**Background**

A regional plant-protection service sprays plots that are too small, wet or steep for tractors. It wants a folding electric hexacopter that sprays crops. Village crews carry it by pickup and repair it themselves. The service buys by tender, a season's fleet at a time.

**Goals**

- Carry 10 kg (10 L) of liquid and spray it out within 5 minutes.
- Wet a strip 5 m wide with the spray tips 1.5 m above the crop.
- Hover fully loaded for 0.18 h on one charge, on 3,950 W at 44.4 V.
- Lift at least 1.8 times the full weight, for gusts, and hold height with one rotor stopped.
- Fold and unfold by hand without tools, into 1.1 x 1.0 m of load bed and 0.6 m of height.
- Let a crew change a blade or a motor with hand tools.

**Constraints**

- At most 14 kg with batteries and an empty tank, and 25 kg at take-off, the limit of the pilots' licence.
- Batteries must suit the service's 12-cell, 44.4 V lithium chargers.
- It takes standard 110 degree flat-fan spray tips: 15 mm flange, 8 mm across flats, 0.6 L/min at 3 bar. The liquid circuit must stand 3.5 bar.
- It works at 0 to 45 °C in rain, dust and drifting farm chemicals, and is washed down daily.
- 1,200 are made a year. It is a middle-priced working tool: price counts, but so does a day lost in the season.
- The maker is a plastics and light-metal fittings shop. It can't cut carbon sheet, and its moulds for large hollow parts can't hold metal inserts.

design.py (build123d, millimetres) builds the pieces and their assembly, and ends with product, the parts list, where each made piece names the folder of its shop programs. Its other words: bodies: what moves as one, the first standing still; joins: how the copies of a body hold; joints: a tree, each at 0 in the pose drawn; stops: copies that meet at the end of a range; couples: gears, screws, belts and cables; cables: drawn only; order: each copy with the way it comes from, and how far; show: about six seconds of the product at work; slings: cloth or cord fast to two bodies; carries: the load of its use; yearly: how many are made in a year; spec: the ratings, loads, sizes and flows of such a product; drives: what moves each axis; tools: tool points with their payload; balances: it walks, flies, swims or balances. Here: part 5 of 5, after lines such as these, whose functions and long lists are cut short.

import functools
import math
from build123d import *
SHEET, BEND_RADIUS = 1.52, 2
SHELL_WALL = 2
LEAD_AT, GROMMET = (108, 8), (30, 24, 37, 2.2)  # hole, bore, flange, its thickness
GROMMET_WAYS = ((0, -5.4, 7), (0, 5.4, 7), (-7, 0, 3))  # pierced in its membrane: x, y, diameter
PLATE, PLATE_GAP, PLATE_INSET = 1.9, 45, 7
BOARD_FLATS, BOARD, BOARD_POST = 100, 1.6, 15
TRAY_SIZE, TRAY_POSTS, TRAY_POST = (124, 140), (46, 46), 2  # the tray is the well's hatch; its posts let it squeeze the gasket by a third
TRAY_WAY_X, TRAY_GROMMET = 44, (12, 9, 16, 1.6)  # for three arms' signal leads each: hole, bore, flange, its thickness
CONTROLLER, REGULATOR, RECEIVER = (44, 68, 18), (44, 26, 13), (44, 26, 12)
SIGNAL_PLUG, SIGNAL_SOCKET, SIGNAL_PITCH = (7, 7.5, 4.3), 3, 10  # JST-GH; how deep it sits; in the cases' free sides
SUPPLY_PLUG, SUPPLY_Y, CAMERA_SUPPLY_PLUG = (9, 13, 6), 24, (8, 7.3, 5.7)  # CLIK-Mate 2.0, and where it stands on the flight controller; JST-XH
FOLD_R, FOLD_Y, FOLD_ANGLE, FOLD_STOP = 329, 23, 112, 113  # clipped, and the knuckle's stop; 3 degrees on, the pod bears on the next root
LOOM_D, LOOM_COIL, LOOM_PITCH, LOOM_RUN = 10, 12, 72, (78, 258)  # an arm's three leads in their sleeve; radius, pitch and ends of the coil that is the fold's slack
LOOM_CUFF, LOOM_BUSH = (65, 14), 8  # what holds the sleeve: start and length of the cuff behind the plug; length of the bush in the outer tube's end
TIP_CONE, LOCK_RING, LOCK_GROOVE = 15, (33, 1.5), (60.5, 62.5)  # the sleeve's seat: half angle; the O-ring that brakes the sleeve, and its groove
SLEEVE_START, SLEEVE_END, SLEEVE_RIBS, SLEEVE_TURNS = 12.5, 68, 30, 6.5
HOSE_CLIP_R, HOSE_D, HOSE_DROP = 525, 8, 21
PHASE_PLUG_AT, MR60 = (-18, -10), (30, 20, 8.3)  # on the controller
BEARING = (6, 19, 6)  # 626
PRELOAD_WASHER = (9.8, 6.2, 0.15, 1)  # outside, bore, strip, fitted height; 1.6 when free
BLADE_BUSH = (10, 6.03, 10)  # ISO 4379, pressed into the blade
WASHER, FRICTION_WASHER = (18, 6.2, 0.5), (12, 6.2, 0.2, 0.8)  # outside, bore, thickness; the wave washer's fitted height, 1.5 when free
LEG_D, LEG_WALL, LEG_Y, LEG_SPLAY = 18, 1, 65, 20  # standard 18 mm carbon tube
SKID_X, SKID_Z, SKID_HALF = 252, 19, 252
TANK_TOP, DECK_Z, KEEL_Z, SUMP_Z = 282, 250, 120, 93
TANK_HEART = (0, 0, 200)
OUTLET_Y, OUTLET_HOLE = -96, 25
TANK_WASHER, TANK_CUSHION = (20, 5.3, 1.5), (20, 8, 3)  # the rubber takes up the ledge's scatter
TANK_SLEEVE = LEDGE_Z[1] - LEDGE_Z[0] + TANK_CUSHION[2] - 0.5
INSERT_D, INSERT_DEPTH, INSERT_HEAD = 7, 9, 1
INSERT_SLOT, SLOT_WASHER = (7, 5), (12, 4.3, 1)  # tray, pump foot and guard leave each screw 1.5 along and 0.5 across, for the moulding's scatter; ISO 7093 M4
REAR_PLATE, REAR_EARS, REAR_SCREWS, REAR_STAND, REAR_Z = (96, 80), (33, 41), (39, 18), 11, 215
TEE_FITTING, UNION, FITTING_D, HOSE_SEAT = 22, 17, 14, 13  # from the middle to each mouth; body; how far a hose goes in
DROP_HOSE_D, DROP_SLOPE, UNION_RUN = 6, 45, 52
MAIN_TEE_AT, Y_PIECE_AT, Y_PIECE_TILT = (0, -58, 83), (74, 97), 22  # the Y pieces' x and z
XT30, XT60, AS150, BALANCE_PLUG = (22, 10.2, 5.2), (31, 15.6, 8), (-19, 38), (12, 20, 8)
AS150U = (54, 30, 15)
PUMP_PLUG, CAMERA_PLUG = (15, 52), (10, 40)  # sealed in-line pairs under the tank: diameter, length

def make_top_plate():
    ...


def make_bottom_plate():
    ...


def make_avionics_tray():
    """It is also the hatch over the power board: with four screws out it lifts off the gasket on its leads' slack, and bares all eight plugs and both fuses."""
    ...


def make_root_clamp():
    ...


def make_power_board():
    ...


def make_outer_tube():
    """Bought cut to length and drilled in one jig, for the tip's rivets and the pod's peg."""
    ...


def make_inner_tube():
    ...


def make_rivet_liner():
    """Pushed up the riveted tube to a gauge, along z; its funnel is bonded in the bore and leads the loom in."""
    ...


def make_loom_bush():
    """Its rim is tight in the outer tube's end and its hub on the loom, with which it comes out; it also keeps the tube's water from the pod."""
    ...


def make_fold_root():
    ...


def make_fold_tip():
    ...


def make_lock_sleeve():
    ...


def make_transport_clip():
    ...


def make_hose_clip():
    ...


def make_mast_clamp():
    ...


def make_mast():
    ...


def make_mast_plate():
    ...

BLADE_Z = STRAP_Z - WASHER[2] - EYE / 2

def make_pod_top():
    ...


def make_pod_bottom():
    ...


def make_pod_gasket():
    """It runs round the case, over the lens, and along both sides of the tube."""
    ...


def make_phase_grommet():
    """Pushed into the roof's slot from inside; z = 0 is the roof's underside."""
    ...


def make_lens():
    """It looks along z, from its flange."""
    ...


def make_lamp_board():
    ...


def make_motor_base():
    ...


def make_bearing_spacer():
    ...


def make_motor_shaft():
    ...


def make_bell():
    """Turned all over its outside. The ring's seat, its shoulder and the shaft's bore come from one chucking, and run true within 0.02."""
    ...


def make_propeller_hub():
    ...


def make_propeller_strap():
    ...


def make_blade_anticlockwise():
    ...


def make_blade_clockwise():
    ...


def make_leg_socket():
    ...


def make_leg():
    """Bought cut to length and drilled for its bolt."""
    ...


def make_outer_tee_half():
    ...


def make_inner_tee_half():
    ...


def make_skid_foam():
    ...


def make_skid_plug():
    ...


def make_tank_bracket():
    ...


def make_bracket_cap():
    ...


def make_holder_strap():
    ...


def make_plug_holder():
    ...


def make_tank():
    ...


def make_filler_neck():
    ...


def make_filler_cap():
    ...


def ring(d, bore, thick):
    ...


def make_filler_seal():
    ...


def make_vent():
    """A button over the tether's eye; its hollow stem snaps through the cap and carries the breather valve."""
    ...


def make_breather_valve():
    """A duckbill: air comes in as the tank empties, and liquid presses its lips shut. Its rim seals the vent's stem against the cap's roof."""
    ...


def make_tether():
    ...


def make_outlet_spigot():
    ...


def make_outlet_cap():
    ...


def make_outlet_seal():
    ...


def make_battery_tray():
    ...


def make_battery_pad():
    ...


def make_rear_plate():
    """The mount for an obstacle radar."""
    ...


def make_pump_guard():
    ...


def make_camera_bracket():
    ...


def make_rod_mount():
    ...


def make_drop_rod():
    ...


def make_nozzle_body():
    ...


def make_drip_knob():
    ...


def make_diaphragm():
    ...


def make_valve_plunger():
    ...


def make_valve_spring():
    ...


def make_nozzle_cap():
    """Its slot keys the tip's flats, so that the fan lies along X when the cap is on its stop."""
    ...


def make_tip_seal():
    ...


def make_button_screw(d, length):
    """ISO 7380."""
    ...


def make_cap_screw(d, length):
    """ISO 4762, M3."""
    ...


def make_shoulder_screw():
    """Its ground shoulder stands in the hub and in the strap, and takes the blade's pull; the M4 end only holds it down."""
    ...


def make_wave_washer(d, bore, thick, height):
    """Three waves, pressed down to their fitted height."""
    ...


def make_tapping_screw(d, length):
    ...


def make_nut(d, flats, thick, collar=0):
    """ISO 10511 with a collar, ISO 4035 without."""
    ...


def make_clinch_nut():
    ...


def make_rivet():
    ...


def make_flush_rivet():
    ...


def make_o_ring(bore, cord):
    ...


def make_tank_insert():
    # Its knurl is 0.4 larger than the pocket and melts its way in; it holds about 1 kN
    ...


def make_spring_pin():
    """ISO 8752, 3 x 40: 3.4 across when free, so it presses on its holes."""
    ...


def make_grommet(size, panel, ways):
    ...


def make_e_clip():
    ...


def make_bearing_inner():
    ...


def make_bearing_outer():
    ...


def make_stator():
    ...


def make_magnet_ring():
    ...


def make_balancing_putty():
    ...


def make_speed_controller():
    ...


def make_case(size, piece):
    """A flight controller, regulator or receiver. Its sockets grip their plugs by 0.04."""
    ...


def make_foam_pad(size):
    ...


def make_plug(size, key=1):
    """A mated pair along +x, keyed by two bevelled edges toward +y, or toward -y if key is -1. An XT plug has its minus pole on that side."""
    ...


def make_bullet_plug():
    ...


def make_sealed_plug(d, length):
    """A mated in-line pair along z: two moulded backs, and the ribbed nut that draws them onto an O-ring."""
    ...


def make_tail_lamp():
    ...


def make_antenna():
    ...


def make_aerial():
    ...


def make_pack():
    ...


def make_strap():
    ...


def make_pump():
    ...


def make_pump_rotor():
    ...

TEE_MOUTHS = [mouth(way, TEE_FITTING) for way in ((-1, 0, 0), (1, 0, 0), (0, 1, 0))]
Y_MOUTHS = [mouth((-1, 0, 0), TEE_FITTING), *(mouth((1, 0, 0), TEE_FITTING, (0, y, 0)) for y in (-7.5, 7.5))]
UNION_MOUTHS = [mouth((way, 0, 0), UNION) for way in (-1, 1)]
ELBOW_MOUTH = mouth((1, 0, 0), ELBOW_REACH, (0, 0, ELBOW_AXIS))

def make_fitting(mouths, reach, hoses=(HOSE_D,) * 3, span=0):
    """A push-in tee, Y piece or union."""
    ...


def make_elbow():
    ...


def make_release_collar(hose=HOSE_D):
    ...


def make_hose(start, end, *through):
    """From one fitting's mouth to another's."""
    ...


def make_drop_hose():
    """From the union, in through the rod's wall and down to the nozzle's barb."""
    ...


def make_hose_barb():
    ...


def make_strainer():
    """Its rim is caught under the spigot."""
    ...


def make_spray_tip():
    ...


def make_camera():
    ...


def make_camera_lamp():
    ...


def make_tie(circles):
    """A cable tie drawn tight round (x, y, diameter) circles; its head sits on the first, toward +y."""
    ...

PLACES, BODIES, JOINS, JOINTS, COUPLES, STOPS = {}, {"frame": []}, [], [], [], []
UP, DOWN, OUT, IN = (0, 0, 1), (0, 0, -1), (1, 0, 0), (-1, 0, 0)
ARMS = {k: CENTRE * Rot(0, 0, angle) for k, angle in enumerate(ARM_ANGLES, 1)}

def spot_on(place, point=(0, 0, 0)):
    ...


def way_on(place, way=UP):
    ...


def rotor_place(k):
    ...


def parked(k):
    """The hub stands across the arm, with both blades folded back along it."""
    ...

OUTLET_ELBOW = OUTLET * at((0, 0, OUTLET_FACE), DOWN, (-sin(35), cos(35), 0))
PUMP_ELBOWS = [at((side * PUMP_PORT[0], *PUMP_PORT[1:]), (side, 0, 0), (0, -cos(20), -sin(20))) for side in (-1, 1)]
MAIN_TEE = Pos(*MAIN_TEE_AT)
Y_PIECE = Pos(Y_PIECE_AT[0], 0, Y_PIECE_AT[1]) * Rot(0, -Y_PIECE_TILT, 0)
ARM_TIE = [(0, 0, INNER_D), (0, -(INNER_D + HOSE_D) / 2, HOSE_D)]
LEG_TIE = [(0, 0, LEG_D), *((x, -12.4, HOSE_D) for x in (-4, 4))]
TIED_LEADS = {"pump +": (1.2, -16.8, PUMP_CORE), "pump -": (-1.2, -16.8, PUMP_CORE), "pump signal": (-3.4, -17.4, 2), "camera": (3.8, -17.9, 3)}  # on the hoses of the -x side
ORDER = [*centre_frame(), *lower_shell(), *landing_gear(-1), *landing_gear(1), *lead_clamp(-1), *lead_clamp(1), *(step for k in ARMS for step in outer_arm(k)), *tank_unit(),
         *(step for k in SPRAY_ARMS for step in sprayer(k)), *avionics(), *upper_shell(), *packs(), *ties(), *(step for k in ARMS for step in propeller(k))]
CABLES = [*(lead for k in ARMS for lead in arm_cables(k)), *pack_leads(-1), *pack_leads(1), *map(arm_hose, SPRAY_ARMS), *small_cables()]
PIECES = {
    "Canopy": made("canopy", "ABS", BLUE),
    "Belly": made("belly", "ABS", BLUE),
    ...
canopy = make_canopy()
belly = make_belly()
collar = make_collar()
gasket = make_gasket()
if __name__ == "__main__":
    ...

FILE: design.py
    top_plate = make_top_plate()
    bottom_plate = make_bottom_plate()
    avionics_tray = make_avionics_tray()
    root_clamp = make_root_clamp()
    power_board = make_power_board()
    inner_tube = make_inner_tube()
    fold_root = make_fold_root()
    rivet_liner = make_rivet_liner()
    loom_bush = make_loom_bush()
    fold_tip = make_fold_tip()
    lock_sleeve = make_lock_sleeve()
    transport_clip = make_transport_clip()
    hose_clip = make_hose_clip()
    mast_clamp = make_mast_clamp()
    mast = make_mast()
    mast_plate = make_mast_plate()
    pod_top = make_pod_top()
    pod_bottom = make_pod_bottom()
    lens = make_lens()
    phase_grommet = make_phase_grommet()
    pod_gasket = make_pod_gasket()
    lamp_board = make_lamp_board()
    motor_base = make_motor_base()
    bearing_spacer = make_bearing_spacer()
    motor_shaft = make_motor_shaft()
    bell = make_bell()
    propeller_hub = make_propeller_hub()
    propeller_strap = make_propeller_strap()
    anticlockwise_blade = make_blade_anticlockwise()
    clockwise_blade = make_blade_clockwise()
    leg_socket = make_leg_socket()
    outer_tee_half = make_outer_tee_half()
    inner_tee_half = make_inner_tee_half()
    skid_foam = make_skid_foam()
    skid_plug = make_skid_plug()
    tank_bracket = make_tank_bracket()
    bracket_cap = make_bracket_cap()
    holder_strap = make_holder_strap()
    plug_holder = make_plug_holder()
    tank = make_tank()
    filler_neck = make_filler_neck()
    filler_cap = make_filler_cap()
    filler_seal = make_filler_seal()
    vent = make_vent()
    tether = make_tether()
    outlet_spigot = make_outlet_spigot()
    outlet_cap = make_outlet_cap()
    outlet_seal = make_outlet_seal()
    battery_tray = make_battery_tray()
    battery_pad = make_battery_pad()
    rear_plate = make_rear_plate()
    pump_guard = make_pump_guard()
    camera_bracket = make_camera_bracket()
    rod_mount = make_rod_mount()
    drop_rod = make_drop_rod()
    nozzle_body = make_nozzle_body()
    drip_knob = make_drip_knob()
    diaphragm = make_diaphragm()
    valve_plunger = make_valve_plunger()
    valve_spring = make_valve_spring()
    nozzle_cap = make_nozzle_cap()
    tip_seal = make_tip_seal()
    outer_tube = make_outer_tube()
    leg = make_leg()
    skid = ring(LEG_D, LEG_D - 2 * LEG_WALL, 2 * SKID_HALF - 6)
    stator = make_stator()
    magnet_ring = make_magnet_ring()
    bearing_inner_ring = make_bearing_inner()
    bearing_outer_ring = make_bearing_outer()
    blade_bush = ring(*BLADE_BUSH)
    balancing_putty = make_balancing_putty()
    preload_washer = make_wave_washer(*PRELOAD_WASHER)
    friction_washer = make_wave_washer(*FRICTION_WASHER)
    shim = ring(12, BEARING[0] + 0.05, 0.5)
    e_clip = make_e_clip()
    speed_controller = make_speed_controller()
    flight_controller = make_case(CONTROLLER, "Flight controller")
    regulator = make_case(REGULATOR, "Regulator")
    receiver = make_case(RECEIVER, "Receiver")
    foam_pad = make_foam_pad(CONTROLLER)
    small_foam_pad = make_foam_pad(REGULATOR)
    antenna = make_antenna()
    aerial = make_aerial()
    tail_lamp = make_tail_lamp()
    camera = make_camera()
    camera_lamp = make_camera_lamp()
    pack = make_pack()
    strap = make_strap()
    arm_plug = make_plug(XT60, key=-1)
    phase_plug = make_plug(MR60)
    small_plug = make_plug(XT30)
    pack_plug = make_plug(AS150U)
    balance_plug = make_plug(BALANCE_PLUG)
    signal_plug = make_plug(SIGNAL_PLUG)
    supply_plug = make_plug(SUPPLY_PLUG)
    camera_supply_plug = make_plug(CAMERA_SUPPLY_PLUG)
    pump_plug = make_sealed_plug(*PUMP_PLUG)
    camera_plug = make_sealed_plug(*CAMERA_PLUG)
    loom_cuff = ring(LOOM_D + 1.4, LOOM_D, LOOM_CUFF[1])
    red_bullet_plug = make_bullet_plug()
    pump = make_pump()
    pump_rotor = make_pump_rotor()
    elbow = make_elbow()
    elbow_collar = make_release_collar()
    tee = make_fitting(TEE_MOUTHS, TEE_FITTING)
    y_piece = make_fitting(Y_MOUTHS, TEE_FITTING, span=15)
    union = make_fitting(UNION_MOUTHS, UNION, (HOSE_D, DROP_HOSE_D))
    small_union_collar = make_release_collar(DROP_HOSE_D)
    suction_hose = make_hose(OUTLET_ELBOW * ELBOW_MOUTH, PUMP_ELBOWS[0] * ELBOW_MOUTH)
    delivery_hose = make_hose(PUMP_ELBOWS[1] * ELBOW_MOUTH, MAIN_TEE * TEE_MOUTHS[2])
    link_hose = make_hose(Pos(0, 0, MAIN_TEE_AT[2]) * TEE_MOUTHS[1], Y_PIECE * Y_MOUTHS[0])
    drop_hose = make_drop_hose()
    hose_barb = make_hose_barb()
    barb_seal = ring(10, 5.3, 1)
    hose_ferrule = ring(DROP_HOSE_D + 0.8, DROP_HOSE_D, 10)
    strainer = make_strainer()
    breather_valve = make_breather_valve()
    spray_tip = make_spray_tip()
    arm_tie = make_tie(ARM_TIE)
    leg_tie = make_tie(LEG_TIE)
    lead_tie = make_tie([*LEG_TIE, *TIED_LEADS.values()])
    rivet = make_rivet()
    lock_ring = make_o_ring(*LOCK_RING)
    flush_rivet = make_flush_rivet()
    tank_insert = make_tank_insert()
    plate_spacer = ring(6, 3, PLATE_GAP)
    board_post = ring(6, 3, BOARD_POST)
    tray_post = ring(6, 3.2, TRAY_POST)
    radar_spacer = ring(8, 4.2, REAR_STAND - INSERT_HEAD)
    tank_sleeve = ring(8, 5.3, TANK_SLEEVE)
    tank_washer = ring(*TANK_WASHER)
    slot_washer = ring(*SLOT_WASHER)
    tank_cushion = ring(*TANK_CUSHION)
    post_screw = make_button_screw(3, 6)
    plate_screw = make_button_screw(3, 8)
    hub_screw = make_cap_screw(3, 10)
    mount_screw = make_button_screw(3, 10)
    bracket_screw = make_button_screw(3, 16)
    pod_screw = make_button_screw(3, 20)
    case_screw = make_button_screw(3, 25)
    tank_screw = make_button_screw(4, 8)
    pump_screw = make_button_screw(4, 12)
    radar_screw = make_button_screw(4, 20)
    tank_bolt = make_button_screw(5, 35)
    fold_bolt = make_button_screw(5, 55)
    clamp_bolt = make_cap_screw(3, 16)
    leg_bolt = make_button_screw(4, 30)
    pivot_bolt = make_shoulder_screw()
    canopy_screw = make_tapping_screw(2.2, 9.5)
    rod_screw = make_tapping_screw(2.9, 6.5)
    holder_screw = make_tapping_screw(2.9, 16)
    long_tee_screw = make_tapping_screw(2.9, 22)
    lock_nut_m3 = make_nut(3, 5.5, 2.4, 1.6)
    lock_nut_m5 = make_nut(5, 8, 4.7, 1.5)
    aerial_nut = make_nut(6, 10, 3)
    clinch_nut = make_clinch_nut()
    clip_pin = make_spring_pin()
    grommet = make_grommet(GROMMET, SHELL_WALL, GROMMET_WAYS)
    tray_grommet = make_grommet(TRAY_GROMMET, SHEET, [(0, 0, 4.2)])
    blade_washer = ring(*WASHER)

    assembly = Compound(children=[
        *[place * canopy for place in PLACES["Canopy"]],  # Canopy
        *[place * belly for place in PLACES["Belly"]],  # Belly
        *[place * collar for place in PLACES["Collar"]],  # Collar
        *[place * gasket for place in PLACES["Gasket"]],  # Gasket
        *[place * top_plate for place in PLACES["Top plate"]],  # Top plate
        *[place * bottom_plate for place in PLACES["Bottom plate"]],  # Bottom plate
        *[place * avionics_tray for place in PLACES["Avionics tray"]],  # Avionics tray
        *[place * root_clamp for place in PLACES["Root clamp"]],  # Root clamp
        *[place * power_board for place in PLACES["Power board"]],  # Power board
        *[place * inner_tube for place in PLACES["Inner tube"]],  # Inner tube
        *[place * fold_root for place in PLACES["Fold root"]],  # Fold root
        *[place * rivet_liner for place in PLACES["Rivet liner"]],  # Rivet liner
        *[place * loom_bush for place in PLACES["Loom bush"]],  # Loom bush
        *[place * fold_tip for place in PLACES["Fold tip"]],  # Fold tip
        *[place * lock_sleeve for place in PLACES["Lock sleeve"]],  # Lock sleeve
        *[place * transport_clip for place in PLACES["Transport clip"]],  # Transport clip
        *[place * hose_clip for place in PLACES["Hose clip"]],  # Hose clip
        *[place * mast_clamp for place in PLACES["Mast clamp"]],  # Mast clamp
        *[place * mast for place in PLACES["Mast"]],  # Mast
        *[place * mast_plate for place in PLACES["Mast plate"]],  # Mast plate
        *[place * pod_top for place in PLACES["Pod top"]],  # Pod top
        *[place * pod_bottom for place in PLACES["Pod bottom"]],  # Pod bottom
        *[place * lens for place in PLACES["Lens"]],  # Lens
        *[place * phase_grommet for place in PLACES["Phase grommet"]],  # Phase grommet
        *[place * pod_gasket for place in PLACES["Pod gasket"]],  # Pod gasket
        *[place * lamp_board for place in PLACES["Lamp board"]],  # Lamp board
        *[place * motor_base for place in PLACES["Motor base"]],  # Motor base
        *[place * bearing_spacer for place in PLACES["Bearing spacer"]],  # Bearing spacer
        *[place * motor_shaft for place in PLACES["Motor shaft"]],  # Motor shaft
        *[place * bell for place in PLACES["Bell"]],  # Bell
        *[place * propeller_hub for place in PLACES["Propeller hub"]],  # Propeller hub
        *[place * propeller_strap for place in PLACES["Propeller strap"]],  # Propeller strap
        *[place * anticlockwise_blade for place in PLACES["Anticlockwise blade"]],  # Anticlockwise blade
        *[place * clockwise_blade for place in PLACES["Clockwise blade"]],  # Clockwise blade
        *[place * leg_socket for place in PLACES["Leg socket"]],  # Leg socket
        *[place * outer_tee_half for place in PLACES["Outer tee half"]],  # Outer tee half
        *[place * inner_tee_half for place in PLACES["Inner tee half"]],  # Inner tee half
        *[place * skid_foam for place in PLACES["Skid foam"]],  # Skid foam
        *[place * skid_plug for place in PLACES["Skid plug"]],  # Skid plug
        *[place * tank_bracket for place in PLACES["Tank bracket"]],  # Tank bracket
        *[place * bracket_cap for place in PLACES["Bracket cap"]],  # Bracket cap
        *[place * holder_strap for place in PLACES["Holder strap"]],  # Holder strap
        *[place * plug_holder for place in PLACES["Plug holder"]],  # Plug holder
        *[place * tank for place in PLACES["Tank"]],  # Tank
        *[place * filler_neck for place in PLACES["Filler neck"]],  # Filler neck
        *[place * filler_cap for place in PLACES["Filler cap"]],  # Filler cap
        *[place * filler_seal for place in PLACES["Filler seal"]],  # Filler seal
        *[place * vent for place in PLACES["Vent"]],  # Vent
        *[place * tether for place in PLACES["Tether"]],  # Tether
        *[place * outlet_spigot for place in PLACES["Outlet spigot"]],  # Outlet spigot
        *[place * outlet_cap for place in PLACES["Outlet cap"]],  # Outlet cap
        *[place * outlet_seal for place in PLACES["Outlet seal"]],  # Outlet seal
        *[place * battery_tray for place in PLACES["Battery tray"]],  # Battery tray
        *[place * battery_pad for place in PLACES["Battery pad"]],  # Battery pad
        *[place * rear_plate for place in PLACES["Rear plate"]],  # Rear plate
        *[place * pump_guard for place in PLACES["Pump guard"]],  # Pump guard
        *[place * camera_bracket for place in PLACES["Camera bracket"]],  # Camera bracket
        *[place * rod_mount for place in PLACES["Rod mount"]],  # Rod mount
        *[place * drop_rod for place in PLACES["Drop rod"]],  # Drop rod
        *[place * nozzle_body for place in PLACES["Nozzle body"]],  # Nozzle body
        *[place * drip_knob for place in PLACES["Drip knob"]],  # Drip knob
        *[place * diaphragm for place in PLACES["Diaphragm"]],  # Diaphragm
        *[place * valve_plunger for place in PLACES["Valve plunger"]],  # Valve plunger
        *[place * valve_spring for place in PLACES["Valve spring"]],  # Valve spring
        *[place * nozzle_cap for place in PLACES["Nozzle cap"]],  # Nozzle cap
        *[place * tip_seal for place in PLACES["Tip seal"]],  # Tip seal
        *[place * outer_tube for place in PLACES["Outer tube"]],  # Outer tube
        *[place * leg for place in PLACES["Leg"]],  # Leg
        *[place * skid for place in PLACES["Skid"]],  # Skid
        *[place * stator for place in PLACES["Stator"]],  # Stator
        *[place * magnet_ring for place in PLACES["Magnet ring"]],  # Magnet ring
        *[place * bearing_inner_ring for place in PLACES["Bearing inner ring"]],  # Bearing inner ring
        *[place * bearing_outer_ring for place in PLACES["Bearing outer ring"]],  # Bearing outer ring
        *[place * blade_bush for place in PLACES["Blade bush"]],  # Blade bush
        *[place * balancing_putty for place in PLACES["Balancing putty"]],  # Balancing putty
        *[place * preload_washer for place in PLACES["Preload washer"]],  # Preload washer
        *[place * friction_washer for place in PLACES["Friction washer"]],  # Friction washer
        *[place * shim for place in PLACES["Shim"]],  # Shim
        *[place * e_clip for place in PLACES["E-clip"]],  # E-clip
        *[place * speed_controller for place in PLACES["Speed controller"]],  # Speed controller
        *[place * flight_controller for place in PLACES["Flight controller"]],  # Flight controller
        *[place * regulator for place in PLACES["Regulator"]],  # Regulator
        *[place * receiver for place in PLACES["Receiver"]],  # Receiver
        *[place * foam_pad for place in PLACES["Foam pad"]],  # Foam pad
        *[place * small_foam_pad for place in PLACES["Small foam pad"]],  # Small foam pad
        *[place * antenna for place in PLACES["Antenna"]],  # Antenna
        *[place * aerial for place in PLACES["Aerial"]],  # Aerial
        *[place * tail_lamp for place in PLACES["Tail lamp"]],  # Tail lamp
        *[place * camera for place in PLACES["Camera"]],  # Camera
        *[place * camera_lamp for place in PLACES["Camera lamp"]],  # Camera lamp
        *[place * pack for place in PLACES["Pack"]],  # Pack
        *[place * strap for place in PLACES["Strap"]],  # Strap
        *[place * arm_plug for place in PLACES["Arm plug"]],  # Arm plug
        *[place * phase_plug for place in PLACES["Phase plug"]],  # Phase plug
        *[place * small_plug for place in PLACES["Small plug"]],  # Small plug
        *[place * pack_plug for place in PLACES["Pack plug"]],  # Pack plug
        *[place * balance_plug for place in PLACES["Balance plug"]],  # Balance plug
        *[place * signal_plug for place in PLACES["Signal plug"]],  # Signal plug
        *[place * supply_plug for place in PLACES["Supply plug"]],  # Supply plug
        *[place * camera_supply_plug for place in PLACES["Camera supply plug"]],  # Camera supply plug
        *[place * pump_plug for place in PLACES["Pump plug"]],  # Pump plug
        *[place * camera_plug for place in PLACES["Camera plug"]],  # Camera plug
        *[place * loom_cuff for place in PLACES["Loom cuff"]],  # Loom cuff
        *[place * red_bullet_plug for place in PLACES["Red bullet plug"]],  # Red bullet plug
        *[place * red_bullet_plug for place in PLACES["Black bullet plug"]],  # Black bullet plug
        *[place * pump for place in PLACES["Pump"]],  # Pump
        *[place * pump_rotor for place in PLACES["Pump rotor"]],  # Pump rotor
        *[place * elbow for place in PLACES["Elbow"]],  # Elbow
        *[place * elbow_collar for place in PLACES["Elbow collar"]],  # Elbow collar
        *[place * tee for place in PLACES["Tee"]],  # Tee
        *[place * elbow_collar for place in PLACES["Tee collar"]],  # Tee collar
        *[place * y_piece for place in PLACES["Y piece"]],  # Y piece
        *[place * elbow_collar for place in PLACES["Y piece collar"]],  # Y piece collar
        *[place * union for place in PLACES["Union"]],  # Union
        *[place * elbow_collar for place in PLACES["Union collar"]],  # Union collar
        *[place * small_union_collar for place in PLACES["Small union collar"]],  # Small union collar
        *[place * suction_hose for place in PLACES["Suction hose"]],  # Suction hose
        *[place * delivery_hose for place in PLACES["Delivery hose"]],  # Delivery hose
        *[place * link_hose for place in PLACES["Link hose"]],  # Link hose
        *[place * drop_hose for place in PLACES["Drop hose"]],  # Drop hose
        *[place * hose_barb for place in PLACES["Hose barb"]],  # Hose barb
        *[place * barb_seal for place in PLACES["Barb seal"]],  # Barb seal
        *[place * hose_ferrule for place in PLACES["Hose ferrule"]],  # Hose ferrule
        *[place * strainer for place in PLACES["Strainer"]],  # Strainer
        *[place * breather_valve for place in PLACES["Breather valve"]],  # Breather valve
        *[place * spray_tip for place in PLACES["Spray tip"]],  # Spray tip
        *[place * arm_tie for place in PLACES["Arm tie"]],  # Arm tie
        *[place * leg_tie for place in PLACES["Leg tie"]],  # Leg tie
        *[place * lead_tie for place in PLACES["Lead tie"]],  # Lead tie
        *[place * rivet for place in PLACES["Rivet"]],  # Rivet
        *[place * lock_ring for place in PLACES["Lock ring"]],  # Lock ring
        *[place * flush_rivet for place in PLACES["Flush rivet"]],  # Flush rivet
        *[place * tank_insert for place in PLACES["Tank insert"]],  # Tank insert
        *[place * plate_spacer for place in PLACES["Plate spacer"]],  # Plate spacer
        *[place * board_post for place in PLACES["Board post"]],  # Board post
        *[place * tray_post for place in PLACES["Tray post"]],  # Tray post
        *[place * radar_spacer for place in PLACES["Radar spacer"]],  # Radar spacer
        *[place * tank_sleeve for place in PLACES["Tank sleeve"]],  # Tank sleeve
        *[place * tank_washer for place in PLACES["Tank washer"]],  # Tank washer
        *[place * slot_washer for place in PLACES["Slot washer"]],  # Slot washer
        *[place * tank_cushion for place in PLACES["Tank cushion"]],  # Tank cushion
        *[place * post_screw for place in PLACES["Post screw"]],  # Post screw
        *[place * plate_screw for place in PLACES["Plate screw"]],  # Plate screw
        *[place * plate_screw for place in PLACES["Base screw"]],  # Base screw
        *[place * plate_screw for place in PLACES["Camera screw"]],  # Camera screw
        *[place * hub_screw for place in PLACES["Hub screw"]],  # Hub screw
        *[place * mount_screw for place in PLACES["Mount screw"]],  # Mount screw
        *[place * bracket_screw for place in PLACES["Bracket screw"]],  # Bracket screw
        *[place * pod_screw for place in PLACES["Pod screw"]],  # Pod screw
        *[place * case_screw for place in PLACES["Case screw"]],  # Case screw
        *[place * case_screw for place in PLACES["Tether screw"]],  # Tether screw
        *[place * tank_screw for place in PLACES["Tank screw"]],  # Tank screw
        *[place * pump_screw for place in PLACES["Pump screw"]],  # Pump screw
        *[place * radar_screw for place in PLACES["Radar screw"]],  # Radar screw
        *[place * tank_bolt for place in PLACES["Tank bolt"]],  # Tank bolt
        *[place * fold_bolt for place in PLACES["Fold bolt"]],  # Fold bolt
        *[place * clamp_bolt for place in PLACES["Clamp bolt"]],  # Clamp bolt
        *[place * clamp_bolt for place in PLACES["Socket bolt"]],  # Socket bolt
        *[place * leg_bolt for place in PLACES["Leg bolt"]],  # Leg bolt
        *[place * pivot_bolt for place in PLACES["Pivot bolt"]],  # Pivot bolt
        *[place * canopy_screw for place in PLACES["Canopy screw"]],  # Canopy screw
        *[place * canopy_screw for place in PLACES["Pinch screw"]],  # Pinch screw
        *[place * rod_screw for place in PLACES["Rod screw"]],  # Rod screw
        *[place * holder_screw for place in PLACES["Holder screw"]],  # Holder screw
        *[place * holder_screw for place in PLACES["Tee screw"]],  # Tee screw
        *[place * long_tee_screw for place in PLACES["Long tee screw"]],  # Long tee screw
        *[place * lock_nut_m3 for place in PLACES["Lock nut M3"]],  # Lock nut M3
        *[place * lock_nut_m5 for place in PLACES["Lock nut M5"]],  # Lock nut M5
        *[place * aerial_nut for place in PLACES["Aerial nut"]],  # Aerial nut
        *[place * clinch_nut for place in PLACES["Clinch nut"]],  # Clinch nut
        *[place * clip_pin for place in PLACES["Clip pin"]],  # Clip pin
        *[place * grommet for place in PLACES["Grommet"]],  # Grommet
        *[place * tray_grommet for place in PLACES["Tray grommet"]],  # Tray grommet
        *[place * blade_washer for place in PLACES["Blade washer"]],  # Blade washer
    ])


UNLOCKED = {f"sleeve {k}.turn": 360 * SLEEVE_TURNS for k in ARMS}
PARKED = {joint: angle for k in ARMS for joint, angle in parked(k).items()}

product = {
    "name": "Folding spraying hexacopter, 10 L",
    "yearly": 1200,
    "pieces": PIECES,
    "bodies": BODIES,
    "joins": JOINS,
    "joints": JOINTS,
    "couples": COUPLES,
    "stops": STOPS,
    "drives": [*({"joint": f"rotor {k}", "by": [f"Stator-{k}", f"Magnet ring-{k}"], "rated": 1.4, "peak": 3, "speed": 34020} for k in ARMS),
               {"joint": "pump", "by": ["Pump-1", "Pump rotor-1"], "rated": 0.15, "peak": 0.3, "speed": 18000}],
    "tools": [{"on": "Tank-1", "at": list(TANK_HEART), "payload_kg": 10}],
    "balances": True,
    "slings": [["Tether-1", "frame", "filler cap"]],  # a rubber strap, whose eye turns freely under the vent
    # 44.4 V (50.4 charged): two 12-cell packs of 200 A each, charged as a pair and joined in parallel on the power board, each through its own AS150U, AS150 plugs and 8 AWG leads.
    #   The rail carries 89 A in hover, 108 A with one motor out and, uncapped, 288 A at full thrust, half of it from each pack; the flight controller caps the total at 240 A.
    #   Each pack's plugs and leads bear 70 A continuously and 150 A at the peak. The plugs isolate the rail and the radio disarms the motors.
    #   Each motor: three phase wires and an MR60 from its 80 A controller, fed by an XT60 and two 12 AWG wires in the arm's sleeve (15 A in hover, 48 A peak);
    #   a signal lead from its own socket on the flight controller. The motors have no fuse, which could stop them in flight; their controllers limit the current.
    #   Pump: 2 A through a 10 A fuse and the front XT30, tied to a front leg with its signal lead, and a sealed plug under the tank.
    #   On every XT plug the black lead lies on the bevelled side, which is pin 1 and ground on the board, and the red lead on the flat side.
    #   Both AS150U are keyed and wired alike; their signal pins stay free.
    #   Regulator: 1 A through a 3.15 A fuse and the rear XT30, on its own soldered lead. Both fuses break 1500 A at 150 V DC; a short in the pump's lead draws 970 A at most.
    # 12 V: from each speed controller to its lamp, 60 mA; from the regulator's own two-pin socket through a sealed plug to the camera and its lamps, 0.5 A.
    # 5 V: two separate outputs of 3 A, each to its own input of the flight controller on doubled pins; either carries the whole 1.5 A.
    #   From there signal plugs of 1 A feed the receiver (0.2 A), the satellite antenna (0.1) and the tail lamp (0.2). Two coaxial leads join the receiver to the aerials.
    "cables": CABLES,
    "order": ORDER,
    "show": [{"light": True, "seconds": 0.3},
             {"move": {**{f"rotor {k}": 1440 + PARKED[f"rotor {k}"] for k in ARMS}, "pump": 2160}, "seconds": 3, "steady": True},
             {"move": {**UNLOCKED, **{joint: angle for joint, angle in PARKED.items() if joint.startswith("blade")}}, "seconds": 1.2},
             {"move": {f"arm {k}": FOLD_ANGLE for k in ARMS}, "seconds": 1.8}],
    "carries": [{"on": ["Tank-1"], "newtons": 100}],
    "spec": {"grams": 14000, "volts": 44.4, "watts": 3950, "run_hours": 0.18,
             "flows": [{"of": "water", "bar": 3.5, "in": [0, OUTLET_Y, SUMP_Z], "out": list(MAIN_TEE_AT),
                        "bore": 5}],  # as far as the tee; from there it runs on to four nozzles
             "loads": [{"on": "Propeller hub-1", "newtons": 91, "way": list(UP)}, {"in": "Nozzle body-1", "bar": 3.5},  # full thrust; the pump's pressure
                       {"on": "Anticlockwise blade-1", "newtons": 1650, "way": way_on(rotor_place(1), OUT), "at": spot_on(rotor_place(1), (120, 0, BLADE_Z))}]},  # its pull at full speed
}
